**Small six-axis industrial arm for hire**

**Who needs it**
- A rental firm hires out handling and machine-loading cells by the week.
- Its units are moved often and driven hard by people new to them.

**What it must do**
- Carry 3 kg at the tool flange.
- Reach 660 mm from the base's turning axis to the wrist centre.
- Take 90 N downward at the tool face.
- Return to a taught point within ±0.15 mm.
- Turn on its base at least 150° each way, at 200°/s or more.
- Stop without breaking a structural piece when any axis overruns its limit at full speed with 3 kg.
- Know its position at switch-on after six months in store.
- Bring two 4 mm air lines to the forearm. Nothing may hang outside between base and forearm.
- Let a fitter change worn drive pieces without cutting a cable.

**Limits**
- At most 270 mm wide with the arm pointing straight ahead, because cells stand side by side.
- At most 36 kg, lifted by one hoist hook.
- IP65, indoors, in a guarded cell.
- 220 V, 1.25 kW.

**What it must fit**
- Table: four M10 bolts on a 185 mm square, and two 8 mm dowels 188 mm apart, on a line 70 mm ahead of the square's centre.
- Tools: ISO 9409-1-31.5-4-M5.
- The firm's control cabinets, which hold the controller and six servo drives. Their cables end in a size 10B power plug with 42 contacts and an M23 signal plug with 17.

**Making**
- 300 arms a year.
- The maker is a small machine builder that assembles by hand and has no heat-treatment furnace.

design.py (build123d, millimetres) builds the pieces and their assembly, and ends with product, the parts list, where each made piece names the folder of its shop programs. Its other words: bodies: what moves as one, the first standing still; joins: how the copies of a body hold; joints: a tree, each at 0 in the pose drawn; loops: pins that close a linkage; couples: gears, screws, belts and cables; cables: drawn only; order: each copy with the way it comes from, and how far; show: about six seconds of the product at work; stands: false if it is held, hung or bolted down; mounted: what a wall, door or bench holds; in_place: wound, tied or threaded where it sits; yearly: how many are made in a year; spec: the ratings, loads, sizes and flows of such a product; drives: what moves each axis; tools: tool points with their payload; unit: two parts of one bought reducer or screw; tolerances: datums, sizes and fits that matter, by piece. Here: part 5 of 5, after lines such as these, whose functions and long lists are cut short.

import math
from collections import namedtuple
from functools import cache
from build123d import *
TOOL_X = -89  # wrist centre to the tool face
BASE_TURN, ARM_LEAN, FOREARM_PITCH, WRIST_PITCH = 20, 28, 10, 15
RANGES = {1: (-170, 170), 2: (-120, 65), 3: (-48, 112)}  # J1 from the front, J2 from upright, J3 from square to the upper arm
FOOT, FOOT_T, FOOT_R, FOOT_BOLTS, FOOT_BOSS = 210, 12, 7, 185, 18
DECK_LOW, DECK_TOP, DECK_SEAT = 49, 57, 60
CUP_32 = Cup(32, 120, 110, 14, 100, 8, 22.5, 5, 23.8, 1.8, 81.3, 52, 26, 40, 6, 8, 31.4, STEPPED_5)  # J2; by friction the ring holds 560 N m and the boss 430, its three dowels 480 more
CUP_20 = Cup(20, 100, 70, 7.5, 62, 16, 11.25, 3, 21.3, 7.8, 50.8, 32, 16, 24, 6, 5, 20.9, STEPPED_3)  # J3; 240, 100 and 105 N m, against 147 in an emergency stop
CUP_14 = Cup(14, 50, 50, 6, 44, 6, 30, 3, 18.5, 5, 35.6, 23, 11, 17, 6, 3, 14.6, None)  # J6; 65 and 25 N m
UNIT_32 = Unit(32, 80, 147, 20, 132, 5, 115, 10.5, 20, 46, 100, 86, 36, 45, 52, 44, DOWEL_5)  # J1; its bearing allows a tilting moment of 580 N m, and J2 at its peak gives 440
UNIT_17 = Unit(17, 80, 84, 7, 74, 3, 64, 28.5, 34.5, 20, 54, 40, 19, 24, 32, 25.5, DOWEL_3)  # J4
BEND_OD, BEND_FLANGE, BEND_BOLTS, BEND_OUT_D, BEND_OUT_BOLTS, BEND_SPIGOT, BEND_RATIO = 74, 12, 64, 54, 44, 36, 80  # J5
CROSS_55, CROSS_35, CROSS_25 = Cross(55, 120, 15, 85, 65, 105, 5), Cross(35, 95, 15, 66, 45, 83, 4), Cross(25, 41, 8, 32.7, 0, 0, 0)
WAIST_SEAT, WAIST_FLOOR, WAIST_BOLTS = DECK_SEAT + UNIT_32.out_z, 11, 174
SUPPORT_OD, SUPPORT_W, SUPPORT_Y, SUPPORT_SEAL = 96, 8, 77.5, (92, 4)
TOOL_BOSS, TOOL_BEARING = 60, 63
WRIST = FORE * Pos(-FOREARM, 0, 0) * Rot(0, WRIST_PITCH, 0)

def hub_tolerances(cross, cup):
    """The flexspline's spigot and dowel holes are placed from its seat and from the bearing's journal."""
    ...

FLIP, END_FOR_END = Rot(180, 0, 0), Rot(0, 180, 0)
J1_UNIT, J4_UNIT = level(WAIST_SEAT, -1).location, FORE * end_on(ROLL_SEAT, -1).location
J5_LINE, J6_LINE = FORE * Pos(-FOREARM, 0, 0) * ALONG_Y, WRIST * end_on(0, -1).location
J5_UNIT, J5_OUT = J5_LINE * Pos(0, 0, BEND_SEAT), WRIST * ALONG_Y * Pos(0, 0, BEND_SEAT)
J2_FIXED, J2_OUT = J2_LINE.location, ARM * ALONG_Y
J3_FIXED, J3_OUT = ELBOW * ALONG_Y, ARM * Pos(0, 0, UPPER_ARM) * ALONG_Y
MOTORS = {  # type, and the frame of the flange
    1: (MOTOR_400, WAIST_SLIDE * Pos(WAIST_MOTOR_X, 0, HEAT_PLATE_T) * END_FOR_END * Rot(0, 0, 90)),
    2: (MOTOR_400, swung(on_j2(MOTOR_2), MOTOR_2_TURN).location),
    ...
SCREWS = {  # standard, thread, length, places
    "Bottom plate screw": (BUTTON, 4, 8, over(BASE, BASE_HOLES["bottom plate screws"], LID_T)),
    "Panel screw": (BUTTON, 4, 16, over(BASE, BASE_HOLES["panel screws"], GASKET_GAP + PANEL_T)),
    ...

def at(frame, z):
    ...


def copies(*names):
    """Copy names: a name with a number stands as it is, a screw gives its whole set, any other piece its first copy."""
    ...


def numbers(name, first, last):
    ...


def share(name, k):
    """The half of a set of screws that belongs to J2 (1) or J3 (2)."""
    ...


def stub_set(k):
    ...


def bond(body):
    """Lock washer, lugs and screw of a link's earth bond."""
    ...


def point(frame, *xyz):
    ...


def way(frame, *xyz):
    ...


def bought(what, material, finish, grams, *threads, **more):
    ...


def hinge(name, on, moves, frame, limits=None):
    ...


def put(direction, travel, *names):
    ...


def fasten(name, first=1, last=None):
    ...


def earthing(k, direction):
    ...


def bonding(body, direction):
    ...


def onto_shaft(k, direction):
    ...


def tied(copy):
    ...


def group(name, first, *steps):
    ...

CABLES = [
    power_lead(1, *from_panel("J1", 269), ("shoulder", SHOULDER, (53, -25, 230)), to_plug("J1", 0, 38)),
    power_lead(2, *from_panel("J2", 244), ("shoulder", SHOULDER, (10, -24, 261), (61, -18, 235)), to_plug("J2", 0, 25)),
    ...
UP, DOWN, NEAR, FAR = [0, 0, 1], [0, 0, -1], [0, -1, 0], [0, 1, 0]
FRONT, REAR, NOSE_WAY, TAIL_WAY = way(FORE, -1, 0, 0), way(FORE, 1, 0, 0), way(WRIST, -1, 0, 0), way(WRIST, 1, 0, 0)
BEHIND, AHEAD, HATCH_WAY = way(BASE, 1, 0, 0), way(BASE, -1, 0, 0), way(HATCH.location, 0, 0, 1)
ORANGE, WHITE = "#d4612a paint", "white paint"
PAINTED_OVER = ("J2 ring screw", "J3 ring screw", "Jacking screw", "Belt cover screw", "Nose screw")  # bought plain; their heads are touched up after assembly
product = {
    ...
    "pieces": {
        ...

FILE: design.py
        "Earth lock washer": bought("toothed lock washer DIN 6797 A 4.3", "spring steel", "zinc steel", 0.1),
        "Earth lug": bought("right-angle ring terminal M4, 1.5 mm2", "copper", "tin", 1),
        **{name: bought(f"flag ring terminal M4, 1.5 mm2, {hand} hand", "copper", "tin", 0.7) for name, hand in (("Earth flag lug", "left"), ("Earth link lug", "right"))},
        "Signal socket": bought("M23 flange connector, 17 contacts, 60 V 7 A, IP67, with flange gasket", "brass", "nickel", 45),
        **{name: {"bought": f"{standard} M{d}x{length}", **({"finish": ORANGE} if name in PAINTED_OVER else {})} for name, (standard, d, length, _) in SCREWS.items()},
    },
    "bodies": {
        "base": copies("Base"),
        "shoulder": copies("Shoulder", "Hatch", "Hatch gasket", "Hatch screw", "Waist plate", "Waist plate screw", "Waist dowel-2", "J1 reducer housing", "J1 flange screw", "J1 motor", "J1 motor screw", "J1 belt",
                           "Waist motor plate", "J1 plate screw", "J1 tension screw", "Rail screw", "Harness bracket", "Bracket screw",
                           *[c for n in ("Motor rail", "Bracket post", "Waist tie", "Board post", "Board screw", "Plug holder", "Plug screw") for c in numbers(n, 1, 2)], *numbers("Lead plug", 1, 4), "Junction board-1",
                           *numbers("Motor plug", 1, 2), *numbers("Plug screw", 4, 5), *numbers("Tube coupling", 1, 2), *bond("shoulder"),
                           "J2 motor", "J2 motor screw", "Motor O ring-1", "J2 adapter", "J2 adapter screw", "J2 circular spline", "Spline dowel",
                           "J2 case", "J2 spline screw", "J2 bearing outer ring", "J2 bearing screw", "J2 dog", "J2 dog screw", *stub_set(1)),
        "upper arm": copies("Drive plate", "Jacking screw", *numbers("Hub dowel", 1, 4), *[c for k in (2, 3) for c in numbers(f"J{k} buffer", 1, 2) + numbers(f"J{k} flexspline dowel", 1, 3)],
                            *[f"J{k} {n}" for k in (2, 3) for n in ("hub", "hub screw", "ring screw", "bearing inner ring", "flexspline", "clamp washer", "flexspline screw", "seal")]),
        "support arm": copies("Support plate", "Strap screw", "Channel gasket", "Channel cover", "Channel cover screw", *bond("support arm"),
                              *[c for n in ("Support seal", "Support bearing outer ring", "Bearing spacer", "Harness strap", "Foam pad") for c in numbers(n, 1, 2)]),
        "elbow": copies("Elbow", "Elbow gasket", "Elbow cover", "Elbow cover screw", "J3 motor", "J3 motor screw", "Motor O ring-2", "J3 adapter", "J3 circular spline", "J3 case", "J3 spline screw",
                        "J3 bearing outer ring", "J3 bearing screw", "J3 dog", "J3 dog screw", *stub_set(2), "J4 reducer housing", "J4 flange screw",
                        "J4 motor", "J4 motor screw", "Roll motor plate", "J4 plate screw", "J4 tension screw", "Sealing washer", "J4 belt", "Roll seal", "Elbow bracket", *numbers("Roll tie", 1, 2),
                        "Junction board-2", *numbers("Board post", 3, 4), *numbers("Board screw", 3, 4), "Plug holder-3", *numbers("Lead plug", 5, 6), "Plug screw-3", *numbers("Tube coupling", 3, 4), *bond("elbow")),
        "forearm": copies("Forearm", "J4 reducer output", "J4 output screw", "Output dowel-1", "Roll sleeve", "Roll sleeve screw", "Blanking plug", *numbers("Forearm gasket", 1, 2), "Belt cover", "Cable cover",
                          "Belt cover screw", "Cable cover screw", *numbers("Air union", 3, 4), "J5 motor", "J5 motor screw", "Motor plate", "J5 plate screw", "Tension block", "Tension block screw", "Tension screw",
                          "J5 belt", "J5 reducer housing", "J5 flange screw", "J5 seal", "J5 bearing outer ring", "Junction board-3", *numbers("Board screw", 5, 6),
                          "Roll clip", "Bend clip", "Forearm clip screw", "Motor plug-3", "Plug screw-6", *bond("forearm")),
        "wrist": copies("Wrist", "J5 reducer output", "J5 output screw", "Output dowel-2", "Cable ring", "Bend sleeve", "Cable ring screw", "J5 bearing inner ring", "Ring circlip", *bond("wrist"), "J6 motor", "Motor tie",
                        "J6 motor screw", "J6 O ring", "J6 adapter", "J6 circular spline", "J6 spline screw", "Nose", "Nose screw", "J6 bearing outer ring", "Nose cap", "Nose cap screw", "Flange seal"),
        "flange": copies("Tool flange", "J6 bearing inner ring", "J6 disc", "J6 flexspline", "J6 flexspline screw"),
        **{f"J{k} input": copies(f"J{k} reducer input", f"J{k} input pulley", f"J{k} pulley screw") for k in (1, 4)},
        "J5 input": copies("J5 reducer input", "J5 pulley-2", "Pulley set screw-4"),
        "J1 rotor": copies("J1 rotor", "J1 motor pulley", "Pulley set screw-1"),
        "J4 rotor": copies("J4 rotor", "J4 motor pulley", "Pulley set screw-2"),
        "J5 rotor": copies("J5 rotor", "J5 pulley-1", "Pulley set screw-3"),
        **{f"J{k} rotor": copies(f"J{k} rotor", f"J{k} shaft spacer", f"J{k} wave generator", f"J{k} shaft collar", f"J{k} shaft washer", f"J{k} shaft screw") for k in (2, 3, 6)},
    },
    "joins": [
        ["Waist seal-1", "Base-1", "press"], ["J2 seal-1", "Drive plate-1", "press"], ["J3 seal-1", "Drive plate-1", "press"], *[[f"Support seal-{k}", "Support plate-1", "press"] for k in (1, 2)],
        ["Roll seal-1", "Elbow-1", "press"], ["J5 seal-1", "Forearm-1", "press"], ["Flange seal-1", "Nose cap-1", "press"], ["Blanking plug-1", "Forearm-1", "snap"],
        *[[f"{name}-{k}", groove, "glue"] for name, groove in (("Stop buffer", "Base-1"), ("J2 buffer", "Drive plate-1"), ("J3 buffer", "Drive plate-1")) for k in (1, 2)],  # at the far end only
        *[join for k in (1, 2) for join in ([f"Waist tie-{k}", "Harness bracket-1", "tie"], [f"Guide tie-{k}", f"Harness guide-{k}", "tie"], [f"Roll tie-{k}", "Elbow bracket-1", "tie"])],
        ["Motor tie-1", "J6 motor-1", "tie"], ["Bend sleeve-1", "Cable ring-1", "press"],
        *[[f"Lead plug-{k}", f"Plug holder-{(k + 1) // 2}", "clamp"] for k in range(1, 7)],
        ["Waist dowel-1", "Base-1", "press"], ["Waist dowel-2", "Waist plate-1", "press"], ["Spline dowel-1", "Shoulder-1", "press"], ["Output dowel-1", "Forearm-1", "press"], ["Output dowel-2", "Wrist-1", "press"],
        *[[dowel, f"J{k} hub-1", "press"] for k in (2, 3) for dowel in numbers(f"J{k} flexspline dowel", 1, 3)],
        *[[f"Foam pad-{k}", f"Harness strap-{k}", "glue"] for k in (1, 2)],  # by the tape's own adhesive
        *[[f"Hub dowel-{k}", f"J{(k + 3) // 2} hub-1", "press"] for k in (1, 2, 3, 4)],
        *[[f"Support bearing outer ring-{k}", "Support plate-1", "press"] for k in (1, 2)], ["J5 bearing outer ring-1", "Forearm-1", "press"],
    ],
    # The links pass each other closely enough to crush a hand: the arm works in a guarded cell.
    "joints": [  # from the pose as drawn: J1 170 each way, J2 120 forward and 65 back from upright, J3 160 in all, J4 190, J5 120 and J6 360 each way
        hinge("J1", "base", "shoulder", Pos(0, 0, DECK_SEAT), [BASE_TURN + end for end in RANGES[1]]),
        hinge("J2", "shoulder", "upper arm", J2_FIXED, [end - ARM_LEAN for end in RANGES[2]]),
        hinge("J3", "upper arm", "elbow", J3_FIXED, [end + ARM_LEAN - FOREARM_PITCH for end in RANGES[3]]),
        hinge("J4", "elbow", "forearm", J4_UNIT, [-190, 190]),
        hinge("J5", "forearm", "wrist", J5_LINE, [-120 - WRIST_PITCH, 120 - WRIST_PITCH]),
        hinge("J6", "wrist", "flange", at(J6_LINE, TOOL_BEARING), [-360, 360]),
        hinge("J2 support", "shoulder", "support arm", at(J2_FIXED, SUPPORT_Y)),
        hinge("J1 input", "shoulder", "J1 input", Pos(0, 0, WAIST_SEAT)),
        hinge("J4 input", "elbow", "J4 input", J4_UNIT),
        hinge("J5 input", "forearm", "J5 input", J5_UNIT),
        *[hinge(f"J{k} rotor", body, f"J{k} rotor", MOTORS[k][1] * (Pos() if k in (4, 6) else FLIP)) for k, body in enumerate(("shoulder", "shoulder", "elbow", "elbow", "forearm", "wrist"), 1)],
    ],
    "loops": [{"between": ["support arm", "elbow"], "at": point(J3_FIXED, 0, 0, SUPPORT_Y), "axis": FAR}],
    "couples": [
        {"follows": "J1 input", "drive": "J1", "ratio": UNIT_32.ratio, "between": copies("J1 reducer input", "J1 reducer output"), "unit": True},
        {"follows": "J2 rotor", "drive": "J2", "ratio": -CUP_32.ratio, "between": copies("J2 wave generator", "J2 flexspline"), "unit": True},
        {"follows": "J3 rotor", "drive": "J3", "ratio": CUP_20.ratio, "between": copies("J3 wave generator", "J3 flexspline"), "unit": True},
        {"follows": "J4 input", "drive": "J4", "ratio": -UNIT_17.ratio, "between": copies("J4 reducer input", "J4 reducer output"), "unit": True},
        {"follows": "J5 input", "drive": "J5", "ratio": -BEND_RATIO, "between": copies("J5 reducer input", "J5 reducer output"), "unit": True},
        {"follows": "J6 rotor", "drive": "J6", "ratio": -CUP_14.ratio, "between": copies("J6 wave generator", "J6 flexspline"), "unit": True},
        *[{"follows": f"J{k} rotor", "drive": f"J{k} input", "between": copies(f"J{k} motor pulley", f"J{k} input pulley"), "belt": f"J{k} belt-1"} for k in (1, 4)],
        {"follows": "J5 rotor", "drive": "J5 input", "between": ["J5 pulley-1", "J5 pulley-2"], "belt": "J5 belt-1"},
    ],
    "drives": [  # the lesser of the reducer's rating and of what the motor gives through it at 70 %; J1 is held lower, for its belt
        {"joint": f"J{k}", "by": copies(f"J{k} motor", f"J{k} rotor"), "rated": rated, "peak": peak, "speed": speed, "brake": True}
        for k, (rated, peak, speed) in enumerate(((67, 157, 230), (106, 320, 200), (40, 82, 250), (21, 43, 320), (7.8, 23, 320), (5.4, 16, 500)), 1)],
    "tools": [{"on": "Tool flange-1", "at": point(WRIST, TOOL_X, 0, 0), "payload_kg": 3}],
    # Supply, all from the control cabinet through the two sockets:
    #   220 V three-phase PWM from six servo drives, power socket contacts 1 to 18: J1 and J2 2.8 A (8.5 peak), J3 1.5 A (4.5), J4 to J6 1.1 A (3.3); one screened lead of 4 x 0.5 + 2 x 0.25 mm2 to each motor.
    #     Each screen runs from one of the contacts 31 to 36, through a contact of its own in each plug, to its motor's case; the earth cores lie on 37 to 42.
    #   24 V from each drive's brake output, contacts 19 to 30: 0.3 A a brake, on the thin pair of that motor's lead. The springs close the brakes when it is off.
    #   5 V, 0.6 A and six RS-485 pairs, signal socket: to the battery board, then by the signal trunk through the junction boards in shoulder (J1, J2), elbow (J3, J4) and forearm (J5, J6), and by a lead to each encoder.
    #   3.6 V, 0.3 mA from the lithium cell on the battery board keeps the encoders' turn counts, on one core of the trunk.
    #     The battery board has a 1.1 A fuse in the 5 V line, and a resistor and a diode that keep the cell from being shorted or charged. The forearm board's outgoing trunk socket stays empty.
    #     The screens of the trunk and of the encoder leads have their own pins on every board, and the boards' screws bond them to the castings.
    #   Earth, 1.5 mm2 from the power socket's earth terminals: a wire each to the lugs on panel and base, and five, each with its own lugs, from bond to bond on shoulder, support plate, elbow, forearm and wrist, 0.05 ohm to the last.
    #     Every lug lies on a toothed washer and a bare face. The covers are earthed by their screws, whose seats are left bare. Drive plate and tool flange hold no cable.
    #   The mains fuse and the guards against overload and heat are in the cabinet's drives. The motors give their heat to the castings, through aluminium adapters, plates and rails.
    #   The stop buttons are on cabinet and pendant; they cut the drives and the brake supply.
    # Air: two 4 mm tubes, open from the unions on the panel to those on the cable cover; the valves are the user's.
    "cables": CABLES,
    "order": [  # a belt that is "threaded" is hung on its driven pulley first, and the motor's pulley is dipped into its loop
        {"put": ["Base-1"]}, put(UP, 60, "Stop slider"), put(UP, 60, *numbers("Stop buffer", 1, 2)), put(UP, 80, "Waist dowel-1"), put(UP, 30, "Waist seal"),
        group("J1 motor set", "Waist motor plate", put(UP, 50, "J1 motor", "J1 rotor"), fasten("J1 motor screw"), put(DOWN, 40, "J1 motor pulley"), fasten("Pulley set screw", 1, 1)),
        group("waist drive", "Waist plate", put(UP, 30, "Waist dowel-2"), put(UP, 30, *numbers("Motor rail", 1, 2)), fasten("Rail screw"),
              put(DOWN, 60, "J1 reducer housing", "J1 reducer output", "J1 reducer input"), fasten("J1 flange screw"), put(UP, 50, "J1 input pulley"), fasten("J1 pulley screw"),
              put(UP, 60, "@J1 motor set"), {"put": ["J1 belt-1"], "in_place": "threaded"}, fasten("J1 tension screw"), fasten("J1 plate screw")),
        group("turret", "Shoulder", {"put": ["@waist drive"], "path": [[0, 0, -8], [14, 0, 0], [0, 0, -200]]}, fasten("Waist plate screw")),
        put(UP, 100, "@turret"), fasten("J1 output screw"), put(DOWN, 160, "Waist sleeve"), fasten("Waist sleeve screw"),

        # In each cup set the flexspline goes into the circular spline first; both are then greased, and the wave generator is turned in last, on its motor.
        *[group(f"J{k} output", f"J{k} hub", put(NEAR, 30, *numbers("Hub dowel", 2 * k - 3, 2 * k - 2)), put(FAR, 30, *numbers(f"J{k} flexspline dowel", 1, 3)),
                put(FAR, 40, f"J{k} bearing inner ring", f"J{k} bearing outer ring"), fasten(f"J{k} hub screw"),
                put(FAR, 30, f"J{k} flexspline"), put(FAR, 50, f"J{k} clamp washer"), fasten(f"J{k} flexspline screw")) for k in (2, 3)],
        put(NEAR, 110, "Spline dowel"), put(NEAR, 110, "J2 circular spline"), put(NEAR, 100, "J2 case"), fasten("J2 spline screw"),
        put(NEAR, 110, "@J2 output"), fasten("J2 bearing screw"), put(NEAR, 40, "J2 dog"), fasten("J2 dog screw"),
        group("J2 motor set", "J2 adapter", put(FAR, 20, "Motor O ring-1"), put(FAR, 50, "J2 motor", "J2 rotor"), fasten("J2 motor screw"), *onto_shaft(2, NEAR)),
        put(FAR, 160, "@J2 motor set"), fasten("J2 adapter screw"), put(FAR, 80, "Hollow stub-1"), fasten(*share("Stub screw", 1)),
        group("drive plate", "Drive plate", put(FAR, 30, *numbers("J2 buffer", 1, 2), *numbers("J3 buffer", 1, 2)), put(FAR, 20, "J2 seal", "J3 seal")),
        put(NEAR, 80, "@drive plate"), fasten("J2 ring screw"),

        {"group": "J3 motor set", "steps": [{"put": copies("J3 motor", "J3 rotor")}, put(NEAR, 40, "Motor O ring-2"), *onto_shaft(3, NEAR)]},
        group("J3 gear", "J3 case", put(FAR, 30, "J3 circular spline"), put(FAR, 30, "J3 adapter"), fasten("J3 spline screw")),
        group("J4 motor set", "Roll motor plate", put(REAR, 50, "J4 motor", "J4 rotor"), fasten("J4 motor screw"), put(FRONT, 30, "J4 motor pulley"), fasten("Pulley set screw", 2, 2)),
        {"group": "J4 reducer", "steps": [{"put": copies("J4 reducer housing", "J4 reducer output", "J4 reducer input")}, put(REAR, 30, "J4 input pulley"), fasten("J4 pulley screw")]},
        group("elbow bracket", "Elbow bracket", put(FAR, 20, "Plug holder-3"), fasten("Plug screw", 3, 3), put(FAR, 20, *numbers("Lead plug", 5, 6))),
        group("elbow unit", "Elbow", put(NEAR, 80, "@J3 gear"), put(NEAR, 60, "@J3 output"), fasten("J3 bearing screw"), put(NEAR, 40, "J3 dog"), fasten("J3 dog screw"),
              put(FAR, 160, "@J3 motor set"), fasten("J3 motor screw"), put(FAR, 40, "Hollow stub-2"), fasten(*share("Stub screw", 2)),
              put(FRONT, 80, "@J4 reducer"), fasten("J4 flange screw"), {"put": ["@J4 motor set"], "path": [[25 * v for v in REAR], [0, -5, 0], [95 * v for v in REAR]]}, {"put": ["J4 belt-1"], "in_place": "threaded"},
              put(FAR, 20, "Sealing washer"), fasten("J4 tension screw"), fasten("J4 plate screw"), *bonding("elbow", REAR),
              put(REAR, 70, "@elbow bracket"), put(REAR, 70, *numbers("Board post", 3, 4)), put(REAR, 70, "Junction board-2"), fasten("Board screw", 3, 4), put(FRONT, 30, "Roll seal")),
        put(FAR, 60, "@elbow unit"), fasten("J3 ring screw"), fasten("Jacking screw"),
        group("support plate", "Support plate", put(NEAR, 20, *numbers("Support seal", 1, 2)), *[put(FAR, 30, f"Support bearing outer ring-{k}", f"Support bearing inner ring-{k}") for k in (1, 2)]),
        put(FAR, 80, "@support plate"), put(FAR, 60, *numbers("Bearing retainer", 1, 2)), fasten("Retainer screw"),
        put(FAR, 60, *numbers("Harness guide", 1, 2)), fasten("Guide screw"), put(FAR, 50, *numbers("Bearing spacer", 1, 2)),

        group("fork", "Forearm", put(REAR, 30, "Output dowel-1")), group("wrist", "Wrist", put(NEAR, 30, "Output dowel-2")),
        put(FRONT, 60, "@fork"), fasten("J4 output screw"), put(FRONT, 320, "Roll sleeve"), fasten("Roll sleeve screw"), put(FRONT, 160, "Blanking plug"),
        put(FRONT, 160, "@wrist"), put(NEAR, 60, "J5 reducer housing", "J5 reducer output", "J5 reducer input"), fasten("J5 flange screw"), fasten("J5 output screw"),
        group("cable ring", "Cable ring", put(NEAR, 40, "Bend sleeve")), put(FAR, 50, "@cable ring"), fasten("Cable ring screw"),
        put(FAR, 40, "J5 seal"), put(FAR, 40, "J5 bearing outer ring", "J5 bearing inner ring"), put(FAR, 30, "Ring circlip"),
        put(NEAR, 30, "J5 pulley-2"), fasten("Pulley set screw", 4, 4),
        group("J5 motor set", "Motor plate", put(FAR, 50, "J5 motor", "J5 rotor"), fasten("J5 motor screw"), put(NEAR, 30, "J5 pulley-1"), fasten("Pulley set screw", 3, 3)),
        group("tensioner", "Tension block", fasten("Tension screw")),
        put(NEAR, 130, "@J5 motor set"), put(NEAR, 40, "@tensioner"), fasten("Tension block screw"), {"put": ["J5 belt-1"], "in_place": "threaded"}, fasten("J5 plate screw"),
        put(FAR, 40, "Junction board-3"), fasten("Board screw", 5, 6),

        group("cap", "Nose cap", put(NOSE_WAY, 20, "Flange seal")),
        group("J6 output", "Tool flange", put(TAIL_WAY, 30, "@cap"), put(TAIL_WAY, 30, "J6 bearing inner ring", "J6 bearing outer ring"), put(TAIL_WAY, 20, "J6 disc"), put(TAIL_WAY, 20, "J6 flexspline"), fasten("J6 flexspline screw")),
        group("J6 motor set", "J6 adapter", put(TAIL_WAY, 20, "J6 O ring"), put(TAIL_WAY, 40, "J6 motor", "J6 rotor"), fasten("J6 motor screw"), *onto_shaft(6, NOSE_WAY), tied("Motor tie-1")),
        group("nose", "Nose", put(TAIL_WAY, 30, "J6 circular spline"), fasten("J6 spline screw"), put(NOSE_WAY, 50, "@J6 output"), fasten("Nose cap screw"), put(TAIL_WAY, 50, "@J6 motor set")),
        *[{"put": [copy], "path": [[10 * v for v in NOSE_WAY], [20 * v for v in way(WRIST, 0, 0, -1)], [60 * v for v in NOSE_WAY]]} for copy in bond("wrist")],
        put(NOSE_WAY, 130, "@nose"), fasten("Nose screw"),  # the J6 motor's leads go ahead of it, out through the cable ring to their plugs in the forearm

        # The harness is drawn in from the base outward now, and its plugs are crimped on; of it, only plugs, couplings, lugs, clips and ties stand in this list
        group("shelf", "Harness bracket", *[put(UP, 30, f"Plug holder-{k}", f"Motor plug-{k}") for k in (1, 2)], fasten("Plug screw", 1, 2), fasten("Plug screw", 4, 5),
              put(UP, 30, *numbers("Lead plug", 1, 4)), put(UP, 30, *numbers("Board post", 1, 2)), put(UP, 50, "Junction board-1"), fasten("Board screw", 1, 2)),
        put(UP, 220, *numbers("Bracket post", 1, 2)), put(UP, 160, "@shelf"), put(UP, 120, "Bracket screw"),
        *bonding("shoulder", HATCH_WAY), *bonding("support arm", FAR), *bonding("forearm", FAR),
        *[{"put": [copy], "path": [[0, -40, 0], [0, 0, 120]]} for copy in numbers("Tube coupling", 1, 2)], put(REAR, 70, *numbers("Tube coupling", 3, 4)),
        put(FAR, 40, "Motor plug-3"), fasten("Plug screw", 6, 6), put(FAR, 40, "Roll clip", "Bend clip"), fasten("Forearm clip screw"),
        *[tied(f"{name}-{k}") for name in ("Waist tie", "Guide tie", "Roll tie") for k in (1, 2)],
        *[group(f"strap {k}", f"Harness strap-{k}", put(NEAR, 20, f"Foam pad-{k}")) for k in (1, 2)],
        put(FAR, 40, "@strap 1"), put(FAR, 40, "@strap 2"), fasten("Strap screw"), put(FAR, 50, "Channel gasket"), put(FAR, 50, "Channel cover"), fasten("Channel cover screw"),
        put(NEAR, 40, "Forearm gasket-1"), put(NEAR, 40, "Belt cover"), fasten("Belt cover screw"),
        group("cable cover", "Cable cover", put(FAR, 30, *numbers("Air union", 3, 4))),  # the tubes' loops reach the unions with the cover held off
        put(FAR, 40, "Forearm gasket-2"), put(FAR, 40, "@cable cover"), fasten("Cable cover screw"),
        put(REAR, 60, "Elbow gasket"), put(REAR, 60, "Elbow cover"), fasten("Elbow cover screw"), put(HATCH_WAY, 20, "Hatch gasket"), put(HATCH_WAY, 20, "Hatch"), fasten("Hatch screw"),
        group("panel", "Connector panel", put(BEHIND, 30, "Power socket", "Signal socket", *numbers("Air union", 1, 2)), fasten("Power socket screw"), fasten("Signal socket screw"),
              *earthing(1, AHEAD), put(AHEAD, 30, *numbers("Battery board post", 1, 2)), put(AHEAD, 30, "Battery board"), fasten("Battery board screw")),
        *earthing(2, BEHIND), put(BEHIND, 30, "Panel gasket"), put(BEHIND, 60, "@panel"), fasten("Panel screw"),
        put(DOWN, 60, "Harness clip"), fasten("Clip screw"), put(DOWN, 30, "Bottom gasket"), put(DOWN, 30, "Bottom plate"), fasten("Bottom plate screw"),
    ],
    "show": [
        {"move": {"J1": -45, "J2": -55, "J3": 25, "J4": 0, "J5": -85, "J6": 0}, "seconds": 1.3},
        {"move": {"J2": -80, "J3": 25, "J5": -60, "J6": 90}, "seconds": 0.7},
        {"move": {"J1": 30, "J2": -30, "J3": 35, "J4": 120, "J5": 30, "J6": -90}, "seconds": 1.3},
        {"move": {"J1": 130, "J2": -80, "J3": 25, "J4": 0, "J5": -60, "J6": 200}, "seconds": 1.4},
        {"move": {"J1": 0, "J2": 0, "J3": 0, "J4": 0, "J5": 0, "J6": 0}, "seconds": 1.4},
    ],
    "tolerances": {"J2 hub": hub_tolerances(CROSS_55, CUP_32), "J3 hub": hub_tolerances(CROSS_35, CUP_20)},
    "stands": False,
    "mounted": copies("Base"),  # by four M10 bolts and two 8 mm dowels of the user's table
    "spec": {"grams": 28000,
             "ip": 65,
             "loads": [{"on": "Tool flange-1", "newtons": 90, "way": DOWN, "at": point(WRIST, TOOL_X, 0, 0)}],  # the payload at three times its weight
             "volts": 220, "watts": 1250, "mates": [["Tool flange-1", "PCD 31.5"], ["Base-1", f"holes {FOOT_BOLTS}"]]},
}
